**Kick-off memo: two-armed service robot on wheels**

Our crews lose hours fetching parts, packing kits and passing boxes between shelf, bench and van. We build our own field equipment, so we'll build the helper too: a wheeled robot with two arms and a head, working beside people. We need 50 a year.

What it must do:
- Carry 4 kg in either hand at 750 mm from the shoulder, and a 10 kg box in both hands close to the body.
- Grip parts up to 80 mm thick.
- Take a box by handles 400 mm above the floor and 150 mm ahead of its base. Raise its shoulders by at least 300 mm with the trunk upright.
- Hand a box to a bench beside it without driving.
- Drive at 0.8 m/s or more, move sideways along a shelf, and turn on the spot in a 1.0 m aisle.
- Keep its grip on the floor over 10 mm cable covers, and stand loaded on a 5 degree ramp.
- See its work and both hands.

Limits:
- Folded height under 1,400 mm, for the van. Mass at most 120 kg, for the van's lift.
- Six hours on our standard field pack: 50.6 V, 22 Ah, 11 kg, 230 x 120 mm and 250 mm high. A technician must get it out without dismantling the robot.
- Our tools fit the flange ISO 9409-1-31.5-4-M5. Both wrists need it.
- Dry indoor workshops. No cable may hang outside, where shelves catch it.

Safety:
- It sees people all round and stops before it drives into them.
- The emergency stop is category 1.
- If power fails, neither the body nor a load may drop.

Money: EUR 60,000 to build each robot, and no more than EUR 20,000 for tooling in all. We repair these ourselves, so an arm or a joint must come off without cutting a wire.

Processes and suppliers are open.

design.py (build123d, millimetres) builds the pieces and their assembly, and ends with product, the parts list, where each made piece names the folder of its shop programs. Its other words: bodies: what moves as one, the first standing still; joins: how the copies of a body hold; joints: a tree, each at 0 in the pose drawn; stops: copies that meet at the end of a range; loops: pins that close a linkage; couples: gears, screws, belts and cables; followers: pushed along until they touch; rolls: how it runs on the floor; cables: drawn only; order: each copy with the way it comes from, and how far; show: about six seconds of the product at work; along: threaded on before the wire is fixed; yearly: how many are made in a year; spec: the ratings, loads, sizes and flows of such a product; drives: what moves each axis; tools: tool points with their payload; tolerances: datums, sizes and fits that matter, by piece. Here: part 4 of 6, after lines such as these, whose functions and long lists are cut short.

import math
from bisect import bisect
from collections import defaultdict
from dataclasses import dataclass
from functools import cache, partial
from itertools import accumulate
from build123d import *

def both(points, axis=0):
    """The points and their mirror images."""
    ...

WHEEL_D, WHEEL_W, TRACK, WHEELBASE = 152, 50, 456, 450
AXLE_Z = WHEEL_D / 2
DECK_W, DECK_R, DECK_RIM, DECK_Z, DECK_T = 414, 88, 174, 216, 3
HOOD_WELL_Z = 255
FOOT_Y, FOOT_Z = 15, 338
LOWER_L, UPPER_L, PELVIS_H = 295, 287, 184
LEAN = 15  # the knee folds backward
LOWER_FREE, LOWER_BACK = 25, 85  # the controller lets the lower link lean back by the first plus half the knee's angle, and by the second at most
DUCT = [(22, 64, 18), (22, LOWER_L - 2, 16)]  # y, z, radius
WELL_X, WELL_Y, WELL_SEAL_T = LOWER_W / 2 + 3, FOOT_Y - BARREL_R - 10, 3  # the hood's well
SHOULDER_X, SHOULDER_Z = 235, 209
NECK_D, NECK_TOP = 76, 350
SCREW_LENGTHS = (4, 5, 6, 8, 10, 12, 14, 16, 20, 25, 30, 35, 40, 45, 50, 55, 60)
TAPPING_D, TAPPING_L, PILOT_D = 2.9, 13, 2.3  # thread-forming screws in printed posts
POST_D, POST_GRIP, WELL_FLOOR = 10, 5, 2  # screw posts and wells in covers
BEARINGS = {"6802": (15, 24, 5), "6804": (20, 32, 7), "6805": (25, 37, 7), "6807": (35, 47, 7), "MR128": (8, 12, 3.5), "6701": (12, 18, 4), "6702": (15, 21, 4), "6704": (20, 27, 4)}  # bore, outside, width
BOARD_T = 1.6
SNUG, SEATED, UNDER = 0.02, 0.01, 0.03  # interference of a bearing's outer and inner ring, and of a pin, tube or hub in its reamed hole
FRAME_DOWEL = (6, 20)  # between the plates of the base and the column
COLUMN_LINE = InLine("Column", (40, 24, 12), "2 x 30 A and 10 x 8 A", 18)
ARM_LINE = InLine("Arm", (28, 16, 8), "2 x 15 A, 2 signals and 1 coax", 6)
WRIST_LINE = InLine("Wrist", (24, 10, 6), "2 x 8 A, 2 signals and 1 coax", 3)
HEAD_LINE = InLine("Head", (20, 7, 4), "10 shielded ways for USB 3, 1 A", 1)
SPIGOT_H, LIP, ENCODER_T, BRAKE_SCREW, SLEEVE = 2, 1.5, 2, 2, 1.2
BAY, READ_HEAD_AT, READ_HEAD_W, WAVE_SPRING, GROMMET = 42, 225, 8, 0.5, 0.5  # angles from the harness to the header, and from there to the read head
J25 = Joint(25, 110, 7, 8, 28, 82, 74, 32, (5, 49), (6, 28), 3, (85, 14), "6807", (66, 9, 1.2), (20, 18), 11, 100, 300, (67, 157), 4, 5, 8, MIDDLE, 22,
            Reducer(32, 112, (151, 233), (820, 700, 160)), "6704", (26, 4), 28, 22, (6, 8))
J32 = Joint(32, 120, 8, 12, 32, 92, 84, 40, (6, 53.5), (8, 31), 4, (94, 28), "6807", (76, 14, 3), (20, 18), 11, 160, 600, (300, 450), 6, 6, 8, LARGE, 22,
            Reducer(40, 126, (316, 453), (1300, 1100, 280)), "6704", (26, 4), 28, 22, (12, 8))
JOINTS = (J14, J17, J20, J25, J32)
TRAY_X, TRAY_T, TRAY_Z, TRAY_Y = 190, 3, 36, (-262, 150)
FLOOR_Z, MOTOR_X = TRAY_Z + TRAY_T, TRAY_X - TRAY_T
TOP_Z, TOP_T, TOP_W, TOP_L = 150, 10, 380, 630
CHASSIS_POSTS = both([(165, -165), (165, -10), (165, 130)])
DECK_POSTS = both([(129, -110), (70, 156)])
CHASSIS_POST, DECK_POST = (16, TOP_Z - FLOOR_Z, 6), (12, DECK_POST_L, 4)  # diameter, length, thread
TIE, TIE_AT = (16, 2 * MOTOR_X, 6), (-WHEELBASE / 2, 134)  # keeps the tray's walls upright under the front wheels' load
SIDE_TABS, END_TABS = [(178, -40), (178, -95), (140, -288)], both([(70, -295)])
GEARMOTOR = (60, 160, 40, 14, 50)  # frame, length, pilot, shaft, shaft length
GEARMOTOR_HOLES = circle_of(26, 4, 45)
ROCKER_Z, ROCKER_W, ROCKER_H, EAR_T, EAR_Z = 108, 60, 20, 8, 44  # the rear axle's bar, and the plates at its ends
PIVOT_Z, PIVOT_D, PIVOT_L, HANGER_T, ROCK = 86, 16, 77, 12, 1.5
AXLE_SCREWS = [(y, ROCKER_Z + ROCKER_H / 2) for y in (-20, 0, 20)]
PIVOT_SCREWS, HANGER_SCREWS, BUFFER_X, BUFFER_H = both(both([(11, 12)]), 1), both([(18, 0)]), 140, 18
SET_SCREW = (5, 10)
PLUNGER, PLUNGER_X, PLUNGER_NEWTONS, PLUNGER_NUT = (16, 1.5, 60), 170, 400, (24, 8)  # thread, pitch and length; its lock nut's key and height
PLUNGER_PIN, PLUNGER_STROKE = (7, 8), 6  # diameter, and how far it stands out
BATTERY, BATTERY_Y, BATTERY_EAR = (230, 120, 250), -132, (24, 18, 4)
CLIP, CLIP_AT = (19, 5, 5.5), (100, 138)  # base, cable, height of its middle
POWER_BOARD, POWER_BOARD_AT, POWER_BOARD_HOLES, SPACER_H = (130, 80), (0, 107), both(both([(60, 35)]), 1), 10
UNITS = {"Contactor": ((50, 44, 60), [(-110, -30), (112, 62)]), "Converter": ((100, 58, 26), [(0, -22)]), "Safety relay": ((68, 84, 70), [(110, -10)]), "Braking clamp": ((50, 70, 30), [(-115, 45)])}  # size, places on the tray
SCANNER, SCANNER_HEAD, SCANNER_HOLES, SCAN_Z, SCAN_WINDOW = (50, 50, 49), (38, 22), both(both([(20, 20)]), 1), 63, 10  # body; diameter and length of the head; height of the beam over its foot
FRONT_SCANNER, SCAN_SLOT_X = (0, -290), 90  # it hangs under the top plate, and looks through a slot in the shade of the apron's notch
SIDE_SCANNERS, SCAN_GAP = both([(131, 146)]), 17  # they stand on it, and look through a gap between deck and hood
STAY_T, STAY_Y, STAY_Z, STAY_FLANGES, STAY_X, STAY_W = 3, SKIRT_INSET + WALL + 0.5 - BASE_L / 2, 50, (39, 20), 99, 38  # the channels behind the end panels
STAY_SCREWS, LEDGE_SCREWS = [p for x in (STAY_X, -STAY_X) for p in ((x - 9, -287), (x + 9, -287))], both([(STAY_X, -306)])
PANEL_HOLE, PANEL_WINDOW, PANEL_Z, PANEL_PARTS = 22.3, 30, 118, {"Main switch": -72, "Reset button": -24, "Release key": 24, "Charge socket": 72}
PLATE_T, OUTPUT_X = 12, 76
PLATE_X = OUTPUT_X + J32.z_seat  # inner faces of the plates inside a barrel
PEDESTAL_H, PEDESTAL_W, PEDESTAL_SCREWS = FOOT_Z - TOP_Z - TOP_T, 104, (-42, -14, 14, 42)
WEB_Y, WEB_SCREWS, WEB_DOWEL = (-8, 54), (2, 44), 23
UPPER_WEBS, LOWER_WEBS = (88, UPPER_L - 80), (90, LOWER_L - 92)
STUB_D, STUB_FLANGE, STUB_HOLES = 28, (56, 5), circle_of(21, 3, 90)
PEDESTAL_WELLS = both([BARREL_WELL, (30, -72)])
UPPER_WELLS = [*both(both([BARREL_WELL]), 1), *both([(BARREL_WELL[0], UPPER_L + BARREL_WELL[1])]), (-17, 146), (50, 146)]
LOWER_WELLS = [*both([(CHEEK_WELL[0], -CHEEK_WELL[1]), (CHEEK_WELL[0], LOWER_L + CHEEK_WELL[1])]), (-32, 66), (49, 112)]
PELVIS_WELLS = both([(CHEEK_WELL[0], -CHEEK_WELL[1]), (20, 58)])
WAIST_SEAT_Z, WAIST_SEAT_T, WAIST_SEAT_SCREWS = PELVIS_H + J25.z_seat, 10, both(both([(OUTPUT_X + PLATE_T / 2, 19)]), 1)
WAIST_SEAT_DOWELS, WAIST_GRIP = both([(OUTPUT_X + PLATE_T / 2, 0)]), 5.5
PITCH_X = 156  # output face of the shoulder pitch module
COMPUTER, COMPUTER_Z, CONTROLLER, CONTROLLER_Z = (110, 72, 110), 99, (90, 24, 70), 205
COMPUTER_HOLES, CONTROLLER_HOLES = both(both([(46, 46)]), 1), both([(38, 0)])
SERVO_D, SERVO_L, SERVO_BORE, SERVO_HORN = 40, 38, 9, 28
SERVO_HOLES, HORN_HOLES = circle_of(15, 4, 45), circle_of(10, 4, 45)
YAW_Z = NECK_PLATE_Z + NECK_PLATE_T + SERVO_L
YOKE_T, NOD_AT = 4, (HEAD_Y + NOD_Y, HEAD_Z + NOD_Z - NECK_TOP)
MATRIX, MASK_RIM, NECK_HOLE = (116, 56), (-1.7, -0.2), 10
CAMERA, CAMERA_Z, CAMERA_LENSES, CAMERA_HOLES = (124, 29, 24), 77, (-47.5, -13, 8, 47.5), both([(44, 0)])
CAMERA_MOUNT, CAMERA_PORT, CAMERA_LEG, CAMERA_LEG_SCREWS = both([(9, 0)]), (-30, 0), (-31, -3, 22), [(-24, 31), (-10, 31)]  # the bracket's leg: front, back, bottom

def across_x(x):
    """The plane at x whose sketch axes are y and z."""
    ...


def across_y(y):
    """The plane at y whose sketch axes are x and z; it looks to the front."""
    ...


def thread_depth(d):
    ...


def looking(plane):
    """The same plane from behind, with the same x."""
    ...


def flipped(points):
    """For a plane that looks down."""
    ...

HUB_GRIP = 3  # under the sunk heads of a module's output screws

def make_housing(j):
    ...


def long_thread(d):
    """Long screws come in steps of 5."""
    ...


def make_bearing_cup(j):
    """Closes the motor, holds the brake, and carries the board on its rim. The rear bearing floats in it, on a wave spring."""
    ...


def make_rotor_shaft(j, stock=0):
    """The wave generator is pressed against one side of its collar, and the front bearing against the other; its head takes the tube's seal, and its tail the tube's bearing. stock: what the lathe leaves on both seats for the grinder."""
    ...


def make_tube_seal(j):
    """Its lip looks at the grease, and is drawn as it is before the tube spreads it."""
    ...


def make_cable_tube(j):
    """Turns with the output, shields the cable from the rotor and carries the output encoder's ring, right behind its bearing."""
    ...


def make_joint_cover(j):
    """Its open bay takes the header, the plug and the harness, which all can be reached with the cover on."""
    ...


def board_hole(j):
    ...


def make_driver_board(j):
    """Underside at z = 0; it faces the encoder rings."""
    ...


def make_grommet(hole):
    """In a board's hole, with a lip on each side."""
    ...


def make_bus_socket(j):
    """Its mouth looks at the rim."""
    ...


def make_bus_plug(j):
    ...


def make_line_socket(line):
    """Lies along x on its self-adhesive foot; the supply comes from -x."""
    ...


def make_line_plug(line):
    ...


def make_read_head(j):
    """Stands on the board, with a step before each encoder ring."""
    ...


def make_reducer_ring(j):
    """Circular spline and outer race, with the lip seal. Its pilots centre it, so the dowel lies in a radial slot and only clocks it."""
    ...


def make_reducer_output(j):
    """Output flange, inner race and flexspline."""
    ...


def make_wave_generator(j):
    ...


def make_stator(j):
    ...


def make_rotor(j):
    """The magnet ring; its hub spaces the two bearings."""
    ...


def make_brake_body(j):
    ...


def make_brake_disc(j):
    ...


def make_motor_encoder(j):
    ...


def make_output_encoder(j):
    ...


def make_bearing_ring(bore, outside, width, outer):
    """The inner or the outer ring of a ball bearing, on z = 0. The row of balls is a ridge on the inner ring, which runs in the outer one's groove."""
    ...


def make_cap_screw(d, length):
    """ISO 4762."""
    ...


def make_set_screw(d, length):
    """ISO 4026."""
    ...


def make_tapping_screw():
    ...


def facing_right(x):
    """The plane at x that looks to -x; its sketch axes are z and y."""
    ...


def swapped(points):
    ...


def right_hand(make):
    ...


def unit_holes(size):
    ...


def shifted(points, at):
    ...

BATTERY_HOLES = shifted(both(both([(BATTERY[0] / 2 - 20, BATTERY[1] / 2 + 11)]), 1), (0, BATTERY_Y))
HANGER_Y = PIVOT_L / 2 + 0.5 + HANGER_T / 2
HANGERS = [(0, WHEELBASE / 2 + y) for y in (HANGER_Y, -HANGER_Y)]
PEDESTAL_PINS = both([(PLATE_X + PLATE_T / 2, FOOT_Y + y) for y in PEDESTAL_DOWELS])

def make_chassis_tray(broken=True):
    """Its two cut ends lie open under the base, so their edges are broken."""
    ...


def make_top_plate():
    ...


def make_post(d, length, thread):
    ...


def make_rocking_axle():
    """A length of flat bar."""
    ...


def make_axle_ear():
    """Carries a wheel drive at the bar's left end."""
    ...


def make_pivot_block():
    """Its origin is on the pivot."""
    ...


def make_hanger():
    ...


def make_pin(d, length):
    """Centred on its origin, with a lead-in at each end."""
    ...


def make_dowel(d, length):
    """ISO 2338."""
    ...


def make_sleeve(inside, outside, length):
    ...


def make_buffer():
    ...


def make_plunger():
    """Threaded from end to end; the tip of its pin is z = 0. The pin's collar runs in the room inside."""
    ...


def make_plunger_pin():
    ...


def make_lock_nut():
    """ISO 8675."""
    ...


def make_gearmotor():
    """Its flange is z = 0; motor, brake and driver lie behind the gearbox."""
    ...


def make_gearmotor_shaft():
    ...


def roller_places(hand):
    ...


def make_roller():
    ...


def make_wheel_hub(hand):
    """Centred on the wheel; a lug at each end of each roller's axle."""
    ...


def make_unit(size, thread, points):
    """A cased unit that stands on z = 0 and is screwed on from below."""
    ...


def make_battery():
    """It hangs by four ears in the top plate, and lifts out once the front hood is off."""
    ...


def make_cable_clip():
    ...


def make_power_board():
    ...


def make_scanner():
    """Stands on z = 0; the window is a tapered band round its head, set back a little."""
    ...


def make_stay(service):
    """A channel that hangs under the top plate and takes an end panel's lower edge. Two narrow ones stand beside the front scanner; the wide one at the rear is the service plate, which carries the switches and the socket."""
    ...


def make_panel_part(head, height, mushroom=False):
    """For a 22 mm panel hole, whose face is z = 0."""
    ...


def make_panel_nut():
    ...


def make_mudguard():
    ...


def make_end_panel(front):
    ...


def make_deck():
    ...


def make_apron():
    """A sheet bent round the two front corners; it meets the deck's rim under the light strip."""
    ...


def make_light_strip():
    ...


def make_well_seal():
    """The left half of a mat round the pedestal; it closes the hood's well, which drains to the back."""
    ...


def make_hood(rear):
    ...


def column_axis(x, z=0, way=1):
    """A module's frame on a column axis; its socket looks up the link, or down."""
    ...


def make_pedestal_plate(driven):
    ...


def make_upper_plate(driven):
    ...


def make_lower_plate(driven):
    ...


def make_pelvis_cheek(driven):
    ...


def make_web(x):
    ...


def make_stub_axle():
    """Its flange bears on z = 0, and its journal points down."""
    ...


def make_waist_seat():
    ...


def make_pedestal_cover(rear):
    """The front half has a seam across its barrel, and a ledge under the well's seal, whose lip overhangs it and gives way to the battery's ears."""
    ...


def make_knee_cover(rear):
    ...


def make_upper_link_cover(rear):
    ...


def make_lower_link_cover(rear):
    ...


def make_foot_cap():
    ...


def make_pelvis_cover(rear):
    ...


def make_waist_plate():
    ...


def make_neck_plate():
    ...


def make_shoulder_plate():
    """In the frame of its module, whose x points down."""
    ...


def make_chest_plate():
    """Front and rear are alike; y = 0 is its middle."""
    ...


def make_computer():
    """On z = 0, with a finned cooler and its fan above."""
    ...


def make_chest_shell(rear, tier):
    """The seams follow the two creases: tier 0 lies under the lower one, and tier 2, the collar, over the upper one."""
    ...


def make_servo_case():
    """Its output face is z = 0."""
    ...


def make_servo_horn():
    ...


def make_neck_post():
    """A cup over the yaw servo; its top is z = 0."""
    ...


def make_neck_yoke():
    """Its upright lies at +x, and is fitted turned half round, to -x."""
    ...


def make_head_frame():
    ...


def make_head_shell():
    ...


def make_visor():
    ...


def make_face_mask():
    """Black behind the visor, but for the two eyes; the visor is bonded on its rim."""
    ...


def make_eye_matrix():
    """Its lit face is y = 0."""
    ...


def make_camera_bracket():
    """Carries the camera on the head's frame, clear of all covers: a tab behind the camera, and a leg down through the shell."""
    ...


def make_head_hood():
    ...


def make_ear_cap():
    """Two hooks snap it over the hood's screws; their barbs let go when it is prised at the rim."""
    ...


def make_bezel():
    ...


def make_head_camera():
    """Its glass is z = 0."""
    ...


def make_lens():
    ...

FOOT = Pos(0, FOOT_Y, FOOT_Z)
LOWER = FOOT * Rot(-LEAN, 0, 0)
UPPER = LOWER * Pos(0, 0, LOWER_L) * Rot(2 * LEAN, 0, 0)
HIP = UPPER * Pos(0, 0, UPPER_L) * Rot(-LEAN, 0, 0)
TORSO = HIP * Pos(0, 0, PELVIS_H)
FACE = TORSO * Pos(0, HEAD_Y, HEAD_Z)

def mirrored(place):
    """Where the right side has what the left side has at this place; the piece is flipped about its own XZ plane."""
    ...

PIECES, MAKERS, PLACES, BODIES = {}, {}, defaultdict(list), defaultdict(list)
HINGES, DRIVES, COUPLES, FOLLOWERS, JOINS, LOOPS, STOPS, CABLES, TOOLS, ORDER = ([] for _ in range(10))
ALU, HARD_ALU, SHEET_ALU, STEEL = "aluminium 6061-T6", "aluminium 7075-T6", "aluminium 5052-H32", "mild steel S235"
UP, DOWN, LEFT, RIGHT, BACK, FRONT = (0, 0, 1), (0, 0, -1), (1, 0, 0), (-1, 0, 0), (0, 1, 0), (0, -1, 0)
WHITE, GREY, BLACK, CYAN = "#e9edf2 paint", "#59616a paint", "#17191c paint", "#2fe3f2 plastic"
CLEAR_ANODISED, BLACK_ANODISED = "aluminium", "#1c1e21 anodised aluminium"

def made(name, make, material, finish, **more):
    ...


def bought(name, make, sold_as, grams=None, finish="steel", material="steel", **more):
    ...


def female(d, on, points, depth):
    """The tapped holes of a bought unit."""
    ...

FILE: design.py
@dataclass(frozen=True)
class Link:
    """A body and a frame on it. On the right side every place is the mirror image of the left one."""
    body: str
    frame: Location
    right: bool = False

    def at(self, place, body=None):
        return Link(body or self.body, self.frame * (place.location if isinstance(place, Plane) else place), self.right)

    def unmirrored(self):
        """The same place, for what is built alike on both sides."""
        return Link(self.body, mirrored(self.frame)) if self.right else self

    def point(self, *p):
        v = (self.frame * Pos(*p)).position
        return [round(u, 4) for u in (-v.X if self.right else v.X, v.Y, v.Z)]

    def way(self, *v):
        v = (self.frame * Pos(Vector(*v).normalized())).position - self.frame.position
        return [round(u, 8) for u in (-v.X if self.right else v.X, v.Y, v.Z)]

    def put(self, piece, place=Location()):
        """Places a copy, of the piece's right-hand twin if it has one, and gives its name."""
        piece = f"{piece} right" if self.right and f"{piece} right" in PIECES else piece
        frame = self.at(place).frame
        PLACES[piece].append(mirrored(frame) if self.right else frame)
        BODIES[self.body].append(name := f"{piece}-{len(PLACES[piece])}")
        return name

    def fit(self, steps, names, way, travel, last=None):
        """A step of the assembly: the copies come from this way; last: a short move (way, travel) that then seats them."""
        moves = {"path": [[v * length for v in self.way(*u)] for u, length in (last, (way, travel))]} if last else {"from": self.way(*way), "travel": travel}
        steps.append({"put": [names] if isinstance(names, str) else list(names), **moves})
        return names

    def mount(self, steps, piece, way, travel, place=Location(), last=None):
        return self.fit(steps, self.put(piece, place), way, travel, last)

    def screws(self, steps, d, on, points, grip, depth=None, travel=None):
        """Cap screws with their heads on a plane: the longest that pass the grip and stay within the thread."""
        length = max(v for v in SCREW_LENGTHS if v <= grip + (depth or thread_depth(d)) - 0.5)
        bought(name := f"Screw M{d:g}x{length}", lambda: make_cap_screw(d, length), f"ISO4762 M{d:g}x{length}")
        return self.fit(steps, [self.at(on).put(name, Pos(*p)) for p in points], on.z_dir, travel or length + 2)

    def dowels(self, steps, d, length, on, points, into):
        """Dowels that are driven in until their ends lie in a plane; into: the piece that grips each."""
        bought(name := f"Dowel {d:g}x{length}", lambda: make_dowel(d, length), f"ISO2338 {d:g}x{length}")
        press(*zip(self.fit(steps, [self.at(on).put(name, Pos(*p, -length)) for p in points], on.z_dir, length + 2), into))

    def well_screws(self, steps, on, points, depth=None):
        return self.screws(steps, 3, on.offset(WELL_FLOOR), points, WELL_FLOOR, depth)

    def tapping_screws(self, steps, on, points):
        return self.fit(steps, [self.at(on).put("Tapping screw", Pos(*p)) for p in points], on.z_dir, TAPPING_L + 2)

    def hinge(self, name, child, axis, span=None, **more):
        """A joint at the child's origin; on the right the axis is turned round, so that one angle gives mirrored poses."""
        axis = [-v if self.right else v for v in child.way(*axis)]
        HINGES.append({"name": name, "type": "hinge", "on": self.body, "moves": child.body, "at": child.point(0, 0, 0), "axis": axis, **({"range": list(span)} if span else {}), **more})

    def via(self, p, way):
        """A point of a cable."""
        return [self.body, self.point(*p), self.way(*way)]


def group(steps, name):
    """Starts a subassembly, and gives its list of steps."""
    steps.append({"group": name, "steps": []})
    return steps[-1]["steps"]


def cable(d, *through):
    CABLES.append({"d": d, "finish": "black rubber", "through": list(through)})


def backward(through):
    return [[body, p, [-v for v in way]] for body, p, way in through[::-1]]


BEARING_GRAMS = {"6807": 28, "MR128": 1, "6701": 3, "6702": 3.6, "6704": 6}
bought("Tapping screw", make_tapping_screw, f"TAPPING {TAPPING_D}x{TAPPING_L}")
for number, sizes in BEARINGS.items():  # all with contact seals and C3 clearance, and tight on one ring only
    for side in ("inner", "outer"):
        bought(f"Bearing {number} {side}", partial(make_bearing_ring, *sizes, side == "outer"), *([f"BEARING {number}"] if number not in BEARING_GRAMS else ["ball bearing {}-2RS {:g} x {:g} x {:g}".format(number, *sizes), BEARING_GRAMS[number] / 2]))

MODULE_GRAMS = {14: (75, 20, 45), 17: (150, 45, 90), 20: (240, 75, 140), 25: (290, 100, 200), 32: (700, 230, 450)}  # stator, rotor, brake

for j in JOINTS:
    for name, make, material, finish in (("Housing", make_housing, ALU, BLACK_ANODISED), ("Bearing cup", make_bearing_cup, ALU, BLACK_ANODISED), ("Rotor shaft", make_rotor_shaft, "steel C45", "blackened steel"),
                                         ("Cable tube", make_cable_tube, "steel C45", "blackened steel"), ("Joint cover", make_joint_cover, "PA12", "dark grey plastic"), ("Driver board", make_driver_board, "FR4", "green")):
        made(f"{name} {j.size}", partial(make, j), material, finish)
    reducer = (f"flat strain wave reducer size {j.reducer.size}, {j.reducer.d} x {-j.z_housing:g}, {j.ratio}:1, {j.reducer.torque[0]} Nm on average and {j.reducer.torque[1]} Nm peak, "
               "hollow, sealed, in a light case with crossed roller bearing")
    motor, brake = f"frameless brushless motor {j.stator[0]} x {j.stator[1]}, 48 V {j.watts} W", f"spring-applied brake {j.brake[0]} x {j.brake[1]}, holds {j.brake[2]:g} Nm, 24 V, 5 W to lift and 1.3 W to hold"
    grams = (*j.reducer.grams, *MODULE_GRAMS[j.size])
    bought(f"Reducer ring {j.size}", partial(make_reducer_ring, j), reducer, grams[0])
    bought(f"Reducer output {j.size}", partial(make_reducer_output, j), reducer, grams[1], threads=female(j.output_screws[0], Plane.XY, j.output_holes, thread_depth(j.output_screws[0])))
    bought(f"Wave generator {j.size}", partial(make_wave_generator, j), reducer, grams[2])
    bought(f"Stator {j.size}", partial(make_stator, j), motor, grams[3], "copper")
    bought(f"Rotor {j.size}", partial(make_rotor, j), motor, grams[4])
    bought(f"Brake body {j.size}", partial(make_brake_body, j), brake, round(0.9 * grams[5]), "blackened steel")
    bought(f"Brake disc {j.size}", partial(make_brake_disc, j), brake, round(0.1 * grams[5]))
    # Each ring has a master and a nonius track of fine poles, whose field dies away within a millimetre; the head reads differences, so that stray fields cancel
    bought(f"Motor encoder ring {j.size}", partial(make_motor_encoder, j), f"nonius code ring of an absolute encoder, bore {j.shaft}", j.size // 4, "blackened steel")
    bought(f"Output encoder ring {j.size}", partial(make_output_encoder, j), f"nonius code ring of an absolute encoder, bore {j.tube[0]}", j.size // 7, "blackened steel")
    bought(f"Read head {j.size}", partial(make_read_head, j), f"read head for two nonius rings, bores {j.shaft} and {j.tube[0]}, 17 bit absolute, SPI, 3.3 V", 1, "black plastic", "PC")
    ways = f"4 ways in a row, pitch {j.header.pitch:g}, keyed and latching, 250 V {j.header.amps:g} A"
    bought(f"Bus socket {j.size}", partial(make_bus_socket, j), f"right-angle header, {ways}", 2, "white plastic", "PA6-GF30")
    bought(f"Bus plug {j.size}", partial(make_bus_plug, j), f"crimp plug, {ways}", 2, "black plastic", "PA6-GF30")
    hole, outside = board_hole(j), BEARINGS[j.bearing][1]
    bought(f"Board grommet {hole:g}", partial(make_grommet, hole), f"silicone grommet for a {hole:g} mm hole", 0.1, "black rubber", "silicone")
    bought(f"Wave spring {outside}", partial(make_sleeve, outside - 2 * LIP, outside - 0.2, WAVE_SPRING), f"wave washer for a bearing of {outside} mm, 1.5 free and {WAVE_SPRING} fitted", 0.5)
    bought(f"Tube seal {j.size}", partial(make_tube_seal, j), "rotary lip seal {:g} x {:g} x {:g}, NBR".format(j.tube[0], *j.seal), 1, "black rubber", "rubber NBR")
    bought(f"Lead sleeve {j.leads}", lambda j=j: make_sleeve(j.leads + 0.2, j.leads + SLEEVE, j.z_bearing - j.z_brake), f"silicone grommet sleeve for {j.leads} mm", 0.2, "black rubber", "silicone")


LINES = {}
for line in (COLUMN_LINE, ARM_LINE, WRIST_LINE, HEAD_LINE):
    for part, make, finish in (("socket", make_line_socket, "white plastic"), ("plug", make_line_plug, "black plastic")):
        bought(f"{line.name} {part}", partial(make, line), f"in-line connector, {line.ways}, keyed and latching, with self-adhesive foot", line.grams / 2, finish, "PA6-GF30")


def in_line(steps, name, line, link, on, holder, way=None, travel=20):
    """Sticks a mated connector on a face of the holder."""
    place = link.at(on)
    socket, _ = link.fit(steps, [place.put(f"{line.name} {part}") for part in ("socket", "plug")], way or on.z_dir, travel)
    glue((socket, holder))
    LINES[name] = [place.via((x * line.size[0] / 2, 0, line.size[2] / 2), LEFT) for x in (-1, 1)]


def module(steps, name, j, fixed, output, speed=None, span=None, carried=False, **more):
    """Builds a joint module on the bench. fixed and output: its frame on the two links. With a span it is a driven axis; carried: it rides on the link that it moves. Gives the names of its motor."""
    s, n, rotor = group(steps, name), j.size, fixed.at(Location(), f"{name} rotor")
    length, (_, outside, width), case = -j.z_end, BEARINGS[j.bearing], fixed.unmirrored()
    back = case.at(Rot(0, 0, BAY))

    def bearing(steps, z, way):
        return fixed.fit(steps, [fixed.put(f"Bearing {j.bearing} outer", Pos(0, 0, z - width)), rotor.put(f"Bearing {j.bearing} inner", Pos(0, 0, z - width))], way, length)

    s.append({"put": [housing := case.put(f"Housing {n}")]})
    fixed.dowels(s, j.dowel, j.seat_dowel, Plane.XY.offset(j.z_housing + (j.ring + j.seat_dowel) / 2), [(j.seat_screws[1], 0)], [housing])
    front = bearing(s, j.z_housing, DOWN)
    stator = fixed.mount(s, f"Stator {n}", DOWN, length)
    (bench := group(s, f"{name} shaft")).append({"put": [shaft := rotor.put(f"Rotor shaft {n}")]})
    wave = rotor.mount(bench, f"Wave generator {n}", UP, 20)  # pressed on by its own face while the shaft is bare; a puller grips it behind
    seal = rotor.mount(bench, f"Tube seal {n}", UP, 10)
    steady = fixed.fit(bench, [link.put(f"Bearing {j.steady} {side}", Pos(0, 0, j.z_tail)) for link, side in ((rotor, "outer"), (output, "inner"))], DOWN, 10)
    fixed.fit(s, f"@{name} shaft", UP, length)
    magnets = rotor.mount(s, f"Rotor {n}", DOWN, length)
    (bench := group(s, f"{name} cup")).append({"put": [cup := back.put(f"Bearing cup {n}")]})
    fixed.mount(bench, f"Wave spring {outside}", UP, 12, Pos(0, 0, j.z_bearing - width - WAVE_SPRING))
    rear = bearing(bench, j.z_bearing, UP)
    sleeve = back.mount(bench, f"Lead sleeve {j.leads}", UP, 12, Pos(*j.lead, j.z_brake))
    fixed.fit(s, f"@{name} cup", DOWN, length)
    back.screws(s, j.rear_screw, looking(Plane.XY.offset(j.z_board)), j.rear_holes, j.z_cup - j.z_board, long_thread(j.rear_screw))
    _, disc = fixed.fit(s, [back.put(f"Brake body {n}"), rotor.put(f"Brake disc {n}")], DOWN, length)
    back.screws(s, BRAKE_SCREW, looking(Plane.XY.offset(j.z_brake - j.brake[1])), j.brake_holes, j.brake[1], width + LIP)
    fast = rotor.mount(s, f"Motor encoder ring {n}", DOWN, length)
    (bench := group(s, f"{name} reducer")).append({"put": [fixed.put(f"Reducer ring {n}"), flange := output.put(f"Reducer output {n}")]})  # a hollow anvil in the flexspline backs the flange while dowel and tube are pressed in
    output.dowels(bench, j.dowel, j.output_dowel, Plane.XY.offset(j.output_dowel / 2), [(j.output_screws[1], 0)], [flange])
    tube = output.mount(bench, f"Cable tube {n}", UP, length)
    fixed.fit(s, f"@{name} reducer", UP, length)  # the tube slides through its seal and bearing, and the flexspline over the wave generator; flange sealant closes the ring's face on the housing
    slow = output.mount(s, f"Output encoder ring {n}", DOWN, length)
    (bench := group(s, f"{name} board")).append({"put": [board := back.put(f"Driver board {n}", looking(Plane.XY.offset(j.z_board)))]})
    reader = back.mount(bench, f"Read head {n}", UP, 10, Rot(0, 0, READ_HEAD_AT))
    socket = back.mount(bench, f"Bus socket {n}", DOWN, 10)
    grommet = back.mount(bench, f"Board grommet {board_hole(j):g}", DOWN, 10, Pos(0, 0, j.z_cover))
    fixed.fit(s, f"@{name} board", DOWN, 20)
    back.mount(s, f"Joint cover {n}", DOWN, 20)
    back.screws(s, j.rear_screw, looking(Plane.XY.offset(j.z_end + j.rear_screw)), flipped(j.cover_holes), j.z_board - j.z_end - j.rear_screw)
    plug = back.mount(s, f"Bus plug {n}", LEFT, 30)
    press((front[1], shaft), (rear[1], shaft), (wave, shaft), (seal, shaft), (tube, flange), (sleeve, cup), (plug, socket))
    glue((front[0], housing), (disc, shaft), (stator, housing), (magnets, shaft), (fast, shaft), (slow, tube), (steady[0], shaft), (steady[1], tube))
    JOINS.extend([part, board, how] for part, how in ((socket, "solder"), (reader, "solder"), (grommet, "snap")))
    output.hinge(name, fixed, UP, span, **more) if carried else fixed.hinge(name, output, UP, span, **more)
    fixed.hinge(f"{name} rotor", rotor, UP)
    COUPLES.append({"follows": f"{name} rotor", "drive": name, "ratio": j.ratio if carried else -j.ratio, "between": [wave, flange], "unit": True})
    if span:
        drive(name, (stator, magnets), j.torque, speed, True)
    # The motor's three leads and the brake's two are drawn as one cable each, as far as the board, where they fan out to their plated holes
    for d, x, z in ((j.leads, j.lead[0], j.z_stator - j.stator[1]), (1.2, 2.5 - j.brake[0] / 2, j.z_brake - j.brake[1])):
        cable(d, back.via((x, 0, z), DOWN), back.via((x, 0, j.z_board), DOWN))
    turn = 3 * j.header.wire  # the board's four wires lie side by side, from the plug round the bay to the harness
    cable(j.header.wire, back.via((j.plug_end, 0, j.z_plug), LEFT), back.via((j.plug_end + turn, -turn, j.z_plug), FRONT), case.via((j.splice, 0, j.z_lane), FRONT))
    return stator, magnets


def drive(name, by, torque, speed, brake):
    DRIVES.append({"joint": name, "by": list(by), "rated": torque[0], "peak": torque[1], "speed": speed, "brake": brake})


def seat_screws(steps, j, fixed):
    """Through the seat and the reducer's ring into the housing."""
    d = j.seat_screws[0]
    fixed.screws(steps, d, Plane.XY.offset(-j.nose - d - 0.2), j.seat_holes, j.seat - d - 0.2 + j.ring, long_thread(d))


def hub_screws(steps, j, output, grip=HUB_GRIP):
    output.screws(steps, j.output_screws[0], Plane.XY.offset(grip), j.output_holes, grip)


def lane(j, fixed):
    """The harness comes in over a module's rim, as far as the splice."""
    return [fixed.via((r, 0, j.z_lane), RIGHT) for r in (j.d / 2, j.splice)]


def through_shaft(j, fixed, output):
    """The harness goes on from the splice, bends at three diameters to the far side of the tube, and leaves by the output."""
    side, bend = (j.harness - j.tube[1]) / 2 + 0.2, 3 * j.harness
    return [fixed.via((j.splice, 0, j.z_lane), RIGHT), fixed.via((side + bend, 0, j.z_lane), RIGHT), fixed.via((side, 0, j.z_lane + bend), UP), output.via((0, 0, -2), UP)]


def cover(name, make, colour, twin=False, large=False):
    """A cover that is sintered in nylon and painted; twin: the right side has its mirror image; large: in resin, as it overfills the powder bed. These carry nothing, take no thread and stand back from the bumping edge."""
    made(name, make, "resin" if large else "PA12", colour)
    if twin:
        made(f"{name} right", right_hand(make), "PA12", colour)


def from_pose(span, drawn):
    return [v - drawn for v in span]


def glue(*pairs):
    JOINS.extend([a, b, "glue"] for a, b in pairs)


def press(*pairs):
    JOINS.extend([a, b, "press"] for a, b in pairs)


# ---------------------------------------------------------------- Assembly: the base

BASE = Link("base", Location())
UNDER_TRAY, ON_TOP_PLATE, UNDER_TOP_PLATE = looking(Plane.XY.offset(TRAY_Z)), Plane.XY.offset(TOP_Z + TOP_T), looking(Plane.XY.offset(TOP_Z))
# The wheel brakes give 4 x 4 Nm: 210 N straight ahead or sideways, and 149 N on a diagonal, where two wheels run free on their rollers. The loaded robot needs 100 N on 5 degrees.
# If all power fails they slow it at 1.8 m/s2 with 10 kg in its hands, where it would tip at 2.5, and at 2.0 empty, where it would tip at 3.8.
WHEEL_DRIVE, MECANUM = "brushless planetary gear motor 60 mm, 20:1, 48 V 200 W, with encoder, parking brake of 0.2 Nm (4 Nm at the wheel) and CAN driver with safe torque off, locked out under 36 V", "mecanum wheel 152 x 50, nine rollers, 14 mm keyed bore"
PANEL_THREAD = {"d": 22, "pitch": 1, "from": [0, 0, 0]}
WHEELS = []

made("Chassis tray", make_chassis_tray, STEEL, "zinc steel")
made("Top plate", make_top_plate, ALU, CLEAR_ANODISED)
made("Chassis post", partial(make_post, *CHASSIS_POST), ALU, CLEAR_ANODISED)
made("Chassis tie", partial(make_post, *TIE), ALU, CLEAR_ANODISED)
made("Deck post", partial(make_post, *DECK_POST), ALU, CLEAR_ANODISED)
made("Rocking axle", make_rocking_axle, ALU, CLEAR_ANODISED)
made("Axle ear", make_axle_ear, "structural steel S355", "zinc steel")
made("Well seal", make_well_seal, "rubber EPDM", "black rubber")
made("Pivot block", make_pivot_block, ALU, CLEAR_ANODISED)
made("Hanger", make_hanger, ALU, CLEAR_ANODISED)
made("Panel stay", partial(make_stay, False), "structural steel S355", "zinc steel")
made("Service plate", partial(make_stay, True), SHEET_ALU, BLACK_ANODISED)
made("Power board", make_power_board, "FR4", "green")
made("Deck", make_deck, "ABS", WHITE)
made("Apron", make_apron, "ABS", WHITE)
cover("Mudguard", make_mudguard, GREY, twin=True)
cover("Front panel", lambda: make_end_panel(True), GREY)
cover("Rear panel", lambda: make_end_panel(False), GREY)
cover("Front hood", lambda: make_hood(False), GREY, large=True)
cover("Rear hood", lambda: make_hood(True), GREY, large=True)
bought("Light strip", make_light_strip, "flexible LED strip in a polyurethane diffuser, 20 x 2.5, 12 V 3 W", 22, CYAN, "TPU")
bought("Pivot pin", lambda: make_pin(PIVOT_D, 100), f"hardened dowel pin ISO 8734 {PIVOT_D} x 100", 158)
bought("Set screw", partial(make_set_screw, *SET_SCREW), "ISO4026 M{}x{}".format(*SET_SCREW))
bought("Pivot bush", lambda: make_sleeve(PIVOT_D + 0.06, PIVOT_D + 2 + UNDER, 20), f"PTFE-lined plain bush {PIVOT_D} x {PIVOT_D + 2} x 20", 8, "bronze")
bought("Buffer", make_buffer, "parabolic rubber buffer 25 x 18, M6", 15, "black rubber", "rubber", threads=female(6, Plane.XY, [(0, 0)], thread_depth(6)))
GAS_PLUNGER = f"threaded gas spring plunger M{PLUNGER[0]} x {PLUNGER[1]}, stroke {PLUNGER_STROKE}, preloaded to {PLUNGER_NEWTONS} N"
bought("Plunger", make_plunger, GAS_PLUNGER, 60, "blackened steel", threads=[{"male": True, "d": PLUNGER[0], "pitch": PLUNGER[1], "from": [0, 0, PLUNGER_PIN[1]], "to": [0, 0, PLUNGER_PIN[1] + PLUNGER[2]]}])
bought("Plunger pin", make_plunger_pin, GAS_PLUNGER, 6)
bought("Lock nut", make_lock_nut, "ISO4035 M{}x{}".format(*PLUNGER))
bought("Wheel motor", make_gearmotor, WHEEL_DRIVE, 1950, "blackened steel", threads=female(5, Plane.XY, GEARMOTOR_HOLES, thread_depth(5)))
bought("Wheel motor shaft", make_gearmotor_shaft, WHEEL_DRIVE, 95, threads=female(5, Plane.XY.offset(GEARMOTOR[4]), [(0, 0)], thread_depth(5)))
bought("Left-hand wheel hub", lambda: make_wheel_hub(1), MECANUM, 750, BLACK_ANODISED, ALU)
bought("Right-hand wheel hub", lambda: make_wheel_hub(-1), MECANUM, 750, BLACK_ANODISED, ALU)
bought("Wheel roller", make_roller, MECANUM, 45, "black rubber", "TPU")
bought("Battery", make_battery, "LiFePO4 battery pack 50.6 V 22 Ah, 50 A, with protection board, thermistors, fuse and socket", 11000, "#22262b plastic", "ABS")
bought("Cable clip", make_cable_clip, "self-adhesive cable clip 19 x 19, for 5 mm", 1, "black plastic", "PA6")
for (name, (size, _)), sold_as, grams in zip(UNITS.items(), ("DC contactor 60 V 80 A with precharge and mirror contact, coil 24 V", "DC-DC converter 48 V to 24 V and 12 V, 200 W", "configurable two-channel safety relay 24 V, with speed monitor, inputs for a stop button, three scanners, reset and feedback, and instant, delayed and field-selecting outputs", "shunt regulator with resistor, opens at 60 V"), (300, 350, 330, 180)):
    bought(name, partial(make_unit, size, 4, unit_holes(size)), sold_as, grams, "grey plastic", "PC", threads=female(4, looking(Plane.XY), unit_holes(size), thread_depth(4)))
bought("Board spacer", lambda: make_sleeve(3, 6, SPACER_H), f"threaded spacer M3 x {SPACER_H}", 2, "brass", "brass C360", threads=female(3, looking(Plane.XY), [(0, 0)], SPACER_H))
bought("Scanner", make_scanner, "2D laser scanner 270 degrees, with switched protective fields and two-channel output, 24 V 3 W", 190, "black plastic", "PC", threads=female(3, looking(Plane.XY), SCANNER_HOLES, thread_depth(3)))
for name, sold_as, shape, finish in (("Main switch", "latching push switch 22 mm, 60 V 10 A", (28, 4), "steel"), ("Reset button", "momentary push button 22 mm, lit, 24 V 1 A", (28, 4), "steel"),
                                     ("Release key", "key switch 22 mm, three positions, 60 V 5 A", (28, 4), "steel"), ("Release button", "momentary push button 22 mm, 24 V 1 A", (28, 4), "steel"),
                                     ("Charge socket", "shrouded charging socket 22 mm, 60 V 10 A", (28, 3), "black plastic"), ("Stop button", "emergency stop button 22 mm, two break contacts", (40, 28, True), "#c0281e plastic")):
    bought(name, partial(make_panel_part, *shape), sold_as, 45, finish, "PA6-GF30", threads=[{"male": True, **PANEL_THREAD, "to": [0, 0, -12]}])
bought("Panel nut", make_panel_nut, "panel nut M22 x 1", 4, "black plastic", "PA6-GF30", threads=[{"male": False, **PANEL_THREAD, "to": [0, 0, -4]}])


def panel_part(steps, link, name, on, t):
    link.mount(steps, name, on.z_dir, 40, on)
    link.mount(steps, "Panel nut", -on.z_dir, 35, on.offset(-t))


def wheel_drives(steps, body, y, end, t):
    """The two gear motors of an axle; gives the links of their wheels."""
    wheels = []
    for side in ("left", "right"):
        fixed = Link(body, Pos(0, y, 0) * column_axis(MOTOR_X, AXLE_Z, -1).location, side == "right")
        wheel = fixed.at(Location(), name := f"{end} {side} wheel")
        motor = fixed.fit(steps, [fixed.put("Wheel motor"), wheel.put("Wheel motor shaft")], (1 if body == "rocker" else -1, 0, 0), 130, last=(DOWN, GEARMOTOR[4] + 1))
        fixed.screws(steps, 5, Plane.XY.offset(t), GEARMOTOR_HOLES, t)
        fixed.hinge(name, wheel, UP)
        drive(name, motor, (10, 25), 755, True)
        wheels.append(wheel)
    return wheels


def fit_wheel(wheel, hand):
    centre = wheel.at(Pos(0, 0, TRACK / 2 - MOTOR_X))
    hub = centre.put("Left-hand wheel hub" if (hand > 0) != wheel.right else "Right-hand wheel hub")
    rollers = [centre.put("Wheel roller", place) for place in roller_places(hand)]
    centre.fit(ORDER, [hub, *rollers], UP, 60)
    wheel.screws(ORDER, 5, Plane.XY.offset(GEARMOTOR[4] + 4), [(0, 0)], 4)
    WHEELS.append([wheel.body, *rollers])  # the rollers spin freely on their axles, and stand in the wheel's body


def build_tray():
    ORDER.append({"put": [tray := BASE.put("Chassis tray")]})
    wheels = wheel_drives(ORDER, "base", -WHEELBASE / 2, "front", TRAY_T)
    for name, size, at in ((name, size, at) for name, (size, places) in UNITS.items() for at in places):
        BASE.mount(ORDER, name, UP, 130, Pos(*at, FLOOR_Z))
        BASE.screws(ORDER, 4, UNDER_TRAY, flipped(shifted(unit_holes(size), at)), TRAY_T)
    spacers = shifted(POWER_BOARD_HOLES, POWER_BOARD_AT)
    BASE.fit(ORDER, [BASE.put("Board spacer", Pos(*p, FLOOR_Z)) for p in spacers], UP, 130)
    BASE.screws(ORDER, 3, UNDER_TRAY, flipped(spacers), TRAY_T, SPACER_H / 2 + 0.5)
    BASE.mount(ORDER, "Power board", UP, 130, Pos(*POWER_BOARD_AT, FLOOR_Z + SPACER_H))
    BASE.screws(ORDER, 3, Plane.XY.offset(FLOOR_Z + SPACER_H + BOARD_T), spacers, BOARD_T, SPACER_H / 2)
    BASE.fit(ORDER, [BASE.put("Chassis post", Pos(*p, FLOOR_Z)) for p in CHASSIS_POSTS], UP, 130)
    BASE.screws(ORDER, 6, UNDER_TRAY, flipped(CHASSIS_POSTS), TRAY_T)
    BASE.mount(ORDER, "Chassis tie", UP, 40, Plane((-MOTOR_X, *TIE_AT), UP, LEFT))
    BASE.screws(ORDER, 6, across_x(TRAY_X), [TIE_AT], TRAY_T)
    BASE.screws(ORDER, 6, facing_right(-TRAY_X), swapped([TIE_AT]), TRAY_T)
    glue(*((BASE.mount(ORDER, "Cable clip", UP, 130, Pos(*p, FLOOR_Z)), tray) for p in both([CLIP_AT])))
    return wheels


def build_rocker(top):
    """The rear axle rocks, so that all four wheels stay loaded. Two preloaded plungers are set to touch it when it is level, and hold it so against 68 Nm:
    the body then stands on all four wheels until its weight is 190 off the middle. A wheel on a bump gives over 100 Nm, and pushes one in."""
    pivot = BASE.at(Pos(0, WHEELBASE / 2, PIVOT_Z))
    rocker, s = pivot.at(Location(), "rocker"), group(top, "rocker")
    s.append({"put": [axle := rocker.put("Rocking axle", Pos(0, 0, -PIVOT_Z))]})
    for turn in (0, 180):
        end = rocker.at(Pos(0, 0, -PIVOT_Z) * Rot(0, 0, turn))
        end.mount(s, "Axle ear", LEFT, 20)
        end.screws(s, 6, across_x(MOTOR_X + EAR_T), AXLE_SCREWS, EAR_T)
    wheels = wheel_drives(s, "rocker", WHEELBASE / 2, "rear", EAR_T)
    block = rocker.mount(s, "Pivot block", DOWN, 80)
    rocker.screws(s, 6, Plane.XY.offset(ROCKER_Z + ROCKER_H - PIVOT_Z), PIVOT_SCREWS, ROCKER_H)
    press(*((rocker.mount(s, "Pivot bush", way, 25, Plane(Vector(way) * PIVOT_L / 2, LEFT, -Vector(way))), block) for way in (FRONT, BACK)))
    hangers = pivot.fit(top, [pivot.put("Hanger", Pos(0, y, 0)) for y in (HANGER_Y, -HANGER_Y)], DOWN, 30)
    BASE.dowels(top, *FRAME_DOWEL, ON_TOP_PLATE, HANGERS, hangers)
    BASE.screws(top, 6, ON_TOP_PLATE, [p for at in HANGERS for p in shifted(HANGER_SCREWS, at)], TOP_T)
    buffers = [BASE.mount(top, "Buffer", DOWN, 30, Pos(x, WHEELBASE / 2, TOP_Z)) for x in (BUFFER_X, -BUFFER_X)]
    BASE.screws(top, 6, ON_TOP_PLATE, both([(BUFFER_X, WHEELBASE / 2)]), TOP_T)
    BASE.fit(top, "@rocker", DOWN, 100)
    pivot.mount(top, "Pivot pin", BACK, 110, across_y(0))
    pivot.fit(top, [pivot.put("Set screw", Plane((0, y, -PIVOT_D / 2 - SET_SCREW[1]), LEFT, DOWN)) for y in (HANGER_Y, -HANGER_Y)], DOWN, 15)
    BASE.hinge("rocker", rocker, BACK, (-ROCK, ROCK), holds_by="load")  # the floor sets it, through the two rear wheels
    STOPS.extend({"joint": "rocker", "at": at, "between": [axle, buffer]} for at, buffer in zip((-ROCK, ROCK), buffers))
    for side, x in (("left", PLUNGER_X), ("right", -PLUNGER_X)):
        tip = BASE.at(Pos(x, WHEELBASE / 2, ROCKER_Z + ROCKER_H))
        body, pin = tip.fit(top, [tip.put("Plunger"), tip.at(Location(), name := f"{side} plunger").put("Plunger pin")], UP, 40)
        BASE.mount(top, "Lock nut", UP, 45, Pos(x, WHEELBASE / 2, TOP_Z + TOP_T))
        HINGES.append({"name": name, "type": "slide", "on": "base", "moves": name, "at": tip.point(0, 0, 0), "axis": list(UP), "range": [0, PLUNGER_STROKE]})
        STOPS.extend({"joint": name, "at": at, "between": [pin, body]} for at in (0, PLUNGER_STROKE))
        FOLLOWERS.append({"joint": name, "between": [pin, axle], "toward": -1})
    return wheels


def fit_scanners(top):
    for at, foot, head in ((FRONT_SCANNER, UNDER_TOP_PLATE, ON_TOP_PLATE), *((at, ON_TOP_PLATE, UNDER_TOP_PLATE) for at in SIDE_SCANNERS)):
        here = BASE.at(Pos(*at, 0))
        here.mount(top, "Scanner", foot.z_dir, 20, foot)
        here.screws(top, 3, head, SCANNER_HOLES, TOP_T)


def fit_stays(top):
    """The service plate, not the panel before it, takes the push and pull of the charging plug."""
    front, rear = BASE, BASE.at(Rot(0, 0, 180))
    front.fit(top, [front.put("Panel stay", Pos(x, 0, 0)) for x in (STAY_X, -STAY_X)], FRONT, 45)
    (s := group(top, "service plate")).append({"put": [rear.put("Service plate")]})
    for part, x in PANEL_PARTS.items():
        panel_part(s, rear, part, Plane((x, STAY_Y, PANEL_Z), LEFT, FRONT), STAY_T)
    rear.fit(top, "@service plate", FRONT, 45)
    for end in (front, rear):
        end.screws(top, 5, UNDER_TOP_PLATE.offset(STAY_T), flipped(STAY_SCREWS), STAY_T, TOP_T)


def build_skirt():
    panels = []
    for turn, name in ((0, "Front panel"), (180, "Rear panel")):
        end = BASE.at(Rot(0, 0, turn))
        for side in (end, Link("base", end.frame, True)):
            side.mount(ORDER, "Mudguard", LEFT, 170)
            side.screws(ORDER, 4, ON_TOP_PLATE.offset(3), SIDE_TABS, 3, TOP_T)
        panels.append(end.mount(ORDER, name, FRONT, 60))
        end.screws(ORDER, 4, ON_TOP_PLATE.offset(3), END_TABS, 3, TOP_T)
        end.screws(ORDER, 3, looking(Plane.XY.offset(STAY_Z - 3)), flipped(LEDGE_SCREWS), 3, STAY_T + 2.5)
    deck = BASE.mount(ORDER, "Deck", UP, 260)
    glue((BASE.mount(ORDER, "Apron", FRONT, 70), panels[0]), (BASE.mount(ORDER, "Light strip", FRONT, 40), deck))


def build_base():
    front = build_tray()
    (top := group(ORDER, "top plate")).append({"put": [BASE.put("Top plate")]})
    fit_scanners(top)
    rear = build_rocker(top)
    fit_stays(top)
    BASE.fit(top, [BASE.put("Deck post", Pos(*p, TOP_Z + TOP_T)) for p in DECK_POSTS], UP, 20)
    BASE.screws(top, 4, UNDER_TOP_PLATE, flipped(DECK_POSTS), TOP_T)
    ledge = build_pedestal(top)
    BASE.fit(ORDER, "@top plate", UP, 270)
    BASE.screws(ORDER, 6, ON_TOP_PLATE, CHASSIS_POSTS, TOP_T)
    BASE.mount(ORDER, "Battery", UP, 130)
    BASE.screws(ORDER, 6, ON_TOP_PLATE.offset(BATTERY_EAR[2]), BATTERY_HOLES, BATTERY_EAR[2], TOP_T)
    for wheels, hand in ((front, -1), (rear, 1)):  # seen from above, the top rollers make an X, so that it turns on the spot
        for wheel in wheels:
            fit_wheel(wheel, hand)
    build_skirt()
    glue(*((side.mount(ORDER, "Well seal", LEFT, 120, place), ledge) for side, place in ((BASE, Pos(0, 0, HOOD_WELL_Z)), (BASE.at(Rot(0, 180, 0)), Pos(0, 0, -HOOD_WELL_Z - WELL_SEAL_T)))))


def close_hood():
    BASE.mount(ORDER, "Front hood", FRONT, 250, last=(UP, 80))
    BASE.mount(ORDER, "Rear hood", BACK, 230)
    BASE.screws(ORDER, 4, Plane.XY.offset(DECK_Z + WELL_FLOOR), DECK_POSTS, WELL_FLOOR + DECK_T, travel=190)


# ---------------------------------------------------------------- Assembly: the column

PEDESTAL, LOWER_LINK, UPPER_LINK, PELVIS_LINK, CHEST_LINK = (Link(*row) for row in (("base", FOOT), ("lower link", LOWER), ("upper link", UPPER), ("pelvis", HIP), ("chest", TORSO)))
FOOT_AXIS = PEDESTAL.at(column_axis(OUTPUT_X, 0, -1)), LOWER_LINK.at(column_axis(OUTPUT_X))
KNEE_AXIS = UPPER_LINK.at(column_axis(OUTPUT_X)), LOWER_LINK.at(column_axis(OUTPUT_X, LOWER_L))
HIP_AXIS = UPPER_LINK.at(column_axis(OUTPUT_X, UPPER_L, -1)), PELVIS_LINK.at(column_axis(OUTPUT_X))
WAIST_AXIS = PELVIS_LINK.at(Pos(0, 0, PELVIS_H)), CHEST_LINK
# The lower pitch is given its whole range only in a crouch: the arms spread clear of the base, the knee folded and the chest raised
CROUCH = {"left shoulder roll": 30, "right shoulder roll": 30, "middle pitch": 2 * (LOWER_BACK - LOWER_FREE - LEAN), "upper pitch": -60}

for name, make in (("Pedestal", make_pedestal_plate), ("Lower link", make_lower_plate), ("Upper link", make_upper_plate), ("Pelvis", make_pelvis_cheek)):
    made(f"{name} drive plate", partial(make, True), ALU, BLACK_ANODISED)
    made(f"{name} far plate", partial(make, False), ALU, BLACK_ANODISED)
made("Lower link web", lambda: make_web(OUTPUT_X), ALU, BLACK_ANODISED)
made("Upper link web", lambda: make_web(PLATE_X), ALU, BLACK_ANODISED)
made("Stub axle", make_stub_axle, "steel C45", "blackened steel")
made("Waist seat", make_waist_seat, ALU, BLACK_ANODISED)
cover("Foot cap", make_foot_cap, GREY, twin=True)
for name, make in (("Pedestal", make_pedestal_cover), ("Lower link", make_lower_link_cover), ("Knee", make_knee_cover), ("Upper link", make_upper_link_cover), ("Pelvis", make_pelvis_cover)):
    for rear in (False, True):
        cover(f"{name} {'rear' if rear else 'front'} cover", partial(make, rear), GREY, large=name in ("Lower link", "Pelvis"))


def side_screws(steps, link, x, points):
    link.well_screws(steps, across_x(x + PLATE_T), points)
    link.well_screws(steps, facing_right(-x - PLATE_T), swapped(points))


def column_covers(steps, link, *names):
    return [link.mount(steps, f"{name} {end} cover", way, 110) for name in names for end, way in (("rear", BACK), ("front", FRONT))]

def insert_module(steps, name, j, axis, speed=None, span=None, carried=False, **more):
    """A module goes into its seat from behind, and is screwed from the front."""
    motor = module(steps, name, j, *axis, speed, span, carried, **more)
    axis[0].fit(steps, f"@{name}", DOWN, -j.z_end)
    seat_screws(steps, j, axis[0])
    return motor


def far_plate(steps, link, piece, bearings):
    """With the ball bearing of each axis (height, the other link) pressed in."""
    (s := group(steps, piece)).append({"put": [plate := link.put(piece)]})
    for z, other in bearings:
        seat = link.at(column_axis(-PLATE_X - PLATE_T, z))
        outer, _ = seat.fit(s, [seat.put("Bearing 6805 outer"), seat.at(Location(), other.body).put("Bearing 6805 inner")], DOWN, 15)
        press((outer, plate))
    link.fit(steps, f"@{piece}", RIGHT, 40)
    return plate


def stub_axle(link, z):
    face = link.at(Plane((-OUTPUT_X - PLATE_T, 0, z), UP, RIGHT))
    face.mount(ORDER, "Stub axle", UP, 35)
    face.screws(ORDER, 5, Plane.XY.offset(STUB_FLANGE[1]), swapped(STUB_HOLES), STUB_FLANGE[1])


def web_screws(steps, link, x, heights, far, webs):
    pins = [(WEB_DOWEL, z) for z in heights]
    link.dowels(steps, *FRAME_DOWEL, facing_right(-x - PLATE_T) if far else across_x(x + PLATE_T), swapped(pins) if far else pins, webs)
    points, sunk = [(y, z) for y in WEB_SCREWS for z in heights], x + PLATE_T - 6.2
    link.screws(steps, 6, facing_right(-sunk) if far else across_x(sunk), swapped(points) if far else points, sunk - x)


def build_pedestal(steps):
    near = PEDESTAL.mount(steps, "Pedestal drive plate", UP, 30)
    insert_module(steps, "lower pitch", J32, FOOT_AXIS, 30, from_pose((-LOWER_BACK, 0), -LEAN), after=CROUCH)
    far = far_plate(steps, PEDESTAL, "Pedestal far plate", [(0, LOWER_LINK)])
    BASE.dowels(steps, *FRAME_DOWEL, UNDER_TOP_PLATE, flipped(PEDESTAL_PINS), [near, far] * 2)
    BASE.screws(steps, 6, UNDER_TOP_PLATE, flipped(both([(PLATE_X + PLATE_T / 2, FOOT_Y + y) for y in PEDESTAL_SCREWS])), TOP_T)
    _, front = column_covers(steps, PEDESTAL, "Pedestal")
    side_screws(steps, PEDESTAL, PLATE_X, PEDESTAL_WELLS)
    return front


def build_upper_link():
    (s := group(ORDER, "upper link")).append({"put": [UPPER_LINK.put("Upper link drive plate")]})
    insert_module(s, "middle pitch", J32, KNEE_AXIS, 50, from_pose((0, 150), 2 * LEAN), carried=True)
    insert_module(s, "upper pitch", J32, HIP_AXIS, 40, from_pose((-100, 40), -LEAN))
    webs = UPPER_LINK.fit(s, [UPPER_LINK.put("Upper link web", Pos(0, 0, z)) for z in UPPER_WEBS], RIGHT, 130)
    web_screws(s, UPPER_LINK, PLATE_X, UPPER_WEBS, False, webs)
    plate = far_plate(s, UPPER_LINK, "Upper link far plate", [(0, LOWER_LINK), (UPPER_L, PELVIS_LINK)])
    in_line(s, "upper link", COLUMN_LINE, UPPER_LINK, Plane((-PLATE_X, WEB_DOWEL, sum(UPPER_WEBS) / 2), UP, LEFT), plate, BACK, 70)
    web_screws(s, UPPER_LINK, PLATE_X, UPPER_WEBS, True, webs)
    column_covers(s, UPPER_LINK, "Knee", "Upper link")
    side_screws(s, UPPER_LINK, PLATE_X, UPPER_WELLS)
    UPPER_LINK.fit(ORDER, "@upper link", RIGHT, 170)


def build_column():
    plate = LOWER_LINK.mount(ORDER, "Lower link drive plate", LEFT, 40)
    in_line(ORDER, "lower link", COLUMN_LINE, LOWER_LINK, Plane((OUTPUT_X + PLATE_T, DUCT[0][0], LOWER_L / 2), UP, LEFT), plate)
    hub_screws(ORDER, J32, FOOT_AXIS[1], PLATE_T)
    webs = LOWER_LINK.fit(ORDER, [LOWER_LINK.put("Lower link web", Pos(0, 0, z)) for z in LOWER_WEBS], RIGHT, 170)
    web_screws(ORDER, LOWER_LINK, OUTPUT_X, LOWER_WEBS, False, webs)
    build_upper_link()
    hub_screws(ORDER, J32, KNEE_AXIS[1], PLATE_T)
    LOWER_LINK.mount(ORDER, "Lower link far plate", RIGHT, 40)
    for z in (0, LOWER_L):
        stub_axle(LOWER_LINK, z)
    web_screws(ORDER, LOWER_LINK, OUTPUT_X, LOWER_WEBS, True, webs)
    column_covers(ORDER, LOWER_LINK, "Lower link")
    for side in (LOWER_LINK, Link(LOWER_LINK.body, LOWER, True)):
        side.mount(ORDER, "Foot cap", LEFT, 40)
    side_screws(ORDER, LOWER_LINK, OUTPUT_X, LOWER_WELLS)

    near = PELVIS_LINK.mount(ORDER, "Pelvis drive plate", LEFT, 40)
    hub_screws(ORDER, J32, HIP_AXIS[1], PLATE_T)
    far = PELVIS_LINK.mount(ORDER, "Pelvis far plate", RIGHT, 40)
    stub_axle(PELVIS_LINK, 0)
    (s := group(ORDER, "waist")).append({"put": [PELVIS_LINK.put("Waist seat")]})
    insert_module(s, "waist yaw", J25, WAIST_AXIS, 90, (-90, 90))  # its bearing takes the 170 Nm of the leaning, loaded chest
    PELVIS_LINK.fit(ORDER, "@waist", UP, 110)
    PELVIS_LINK.dowels(ORDER, *FRAME_DOWEL, Plane.XY.offset(WAIST_SEAT_Z + WAIST_SEAT_T), WAIST_SEAT_DOWELS, [near, far])
    PELVIS_LINK.screws(ORDER, 6, Plane.XY.offset(WAIST_SEAT_Z + WAIST_SEAT_T - 6.2), WAIST_SEAT_SCREWS, WAIST_SEAT_T - 6.2)
    column_covers(ORDER, PELVIS_LINK, "Pelvis")
    side_screws(ORDER, PELVIS_LINK, OUTPUT_X, PELVIS_WELLS)


# ---------------------------------------------------------------- Assembly: chest and head

NECK_LINK, HEAD_LINK = Link("neck", TORSO * Pos(0, 0, NECK_TOP)), Link("head", FACE)
YAW_SERVO, NOD_SERVO = CHEST_LINK.at(Pos(0, 0, YAW_Z)), NECK_LINK.at(Plane((SERVO_L / 2, *NOD_AT), UP, LEFT))
SERVO = "hollow-shaft servo actuator 40 x 38, spur gears 200:1, 48 V 15 W, locked out under 36 V, absolute encoder, CAN, with spring-applied brake that holds 2 Nm at the horn, 2 W to lift and 0.5 W to hold"
STEREO_CAMERA = "stereo depth camera 124 x 29, USB 3, 5 V 3 W"

made("Waist plate", make_waist_plate, ALU, BLACK_ANODISED)
made("Neck plate", make_neck_plate, ALU, BLACK_ANODISED)
made("Shoulder plate", make_shoulder_plate, ALU, BLACK_ANODISED)
made("Chest plate", make_chest_plate, ALU, CLEAR_ANODISED)
made("Neck post", make_neck_post, ALU, BLACK_ANODISED)
made("Neck yoke", make_neck_yoke, HARD_ALU, BLACK_ANODISED)
made("Head frame", make_head_frame, SHEET_ALU, BLACK_ANODISED)
made("Camera bracket", make_camera_bracket, SHEET_ALU, BLACK_ANODISED)
made("Visor", make_visor, "resin", "#30373e clear")
for rear in (False, True):
    for tier, name in enumerate(("Lower {} shell", "Upper {} shell", "Top {} shell")):
        cover(name.format("back" if rear else "chest"), partial(make_chest_shell, rear, tier), WHITE)
for name, make, colour in (("Head shell", make_head_shell, WHITE), ("Face mask", make_face_mask, BLACK), ("Head hood", make_head_hood, WHITE), ("Camera bezel", make_bezel, BLACK), ("Ear cap", make_ear_cap, WHITE)):
    cover(name, make, colour)
bought("Computer", make_computer, "embedded GPU computer with fan, LAN, four USB ports and two GMSL2 camera ports with power over coax, 24 V 60 W", 1500, BLACK_ANODISED, ALU, threads=female(4, looking(Plane.XY), COMPUTER_HOLES, thread_depth(4)))
bought("Bus controller", lambda: make_unit((CONTROLLER[0], CONTROLLER[2], CONTROLLER[1]), 4, CONTROLLER_HOLES), "four-channel CAN controller with inertial sensor, stop and button inputs and three fused 60 V outputs, 24 V 3 W", 180, "grey plastic", "PC", threads=female(4, looking(Plane.XY), CONTROLLER_HOLES, thread_depth(4)))
bought("Servo case", make_servo_case, SERVO, 125, BLACK_ANODISED, ALU, threads=female(3, looking(Plane.XY.offset(-SERVO_L)), SERVO_HOLES, thread_depth(3)))
bought("Servo horn", make_servo_horn, SERVO, 20, CLEAR_ANODISED, ALU, threads=female(3, Plane.XY, HORN_HOLES, 9))
bought("Neck bush", lambda: make_sleeve(8.6, NECK_HOLE, YOKE_T), "nylon grommet bush for a 10 mm hole", 0.2, "black plastic", "PA6")
bought("Eye matrix", make_eye_matrix, "LED dot matrix module 116 x 56 mm, 5 V 3 W", 45, CYAN, "FR4")
bought("Head camera", make_head_camera, STEREO_CAMERA, 110, "#0b0c0e plastic", ALU, threads=female(3, looking(Plane.XY.offset(-CAMERA[2])), CAMERA_HOLES + CAMERA_MOUNT, thread_depth(3)))
bought("Camera lens", make_lens, STEREO_CAMERA, 1, "#2a3140 plastic", "glass")


def pitch_axis(right):
    """The shoulder pitch module's frame on the chest."""
    return Link("chest", TORSO, right).at(column_axis(PITCH_X, SHOULDER_Z, -1))


def servo(steps, name, fixed, body, t, torque, span):
    horn = fixed.at(Location(), body)
    drive(name, fixed.fit(steps, [fixed.put("Servo case"), horn.put("Servo horn")], UP, 45), torque, 120, True)
    fixed.screws(steps, 3, looking(Plane.XY.offset(-SERVO_L - t)), SERVO_HOLES, t)
    fixed.hinge(name, horn, UP, span)
    return horn
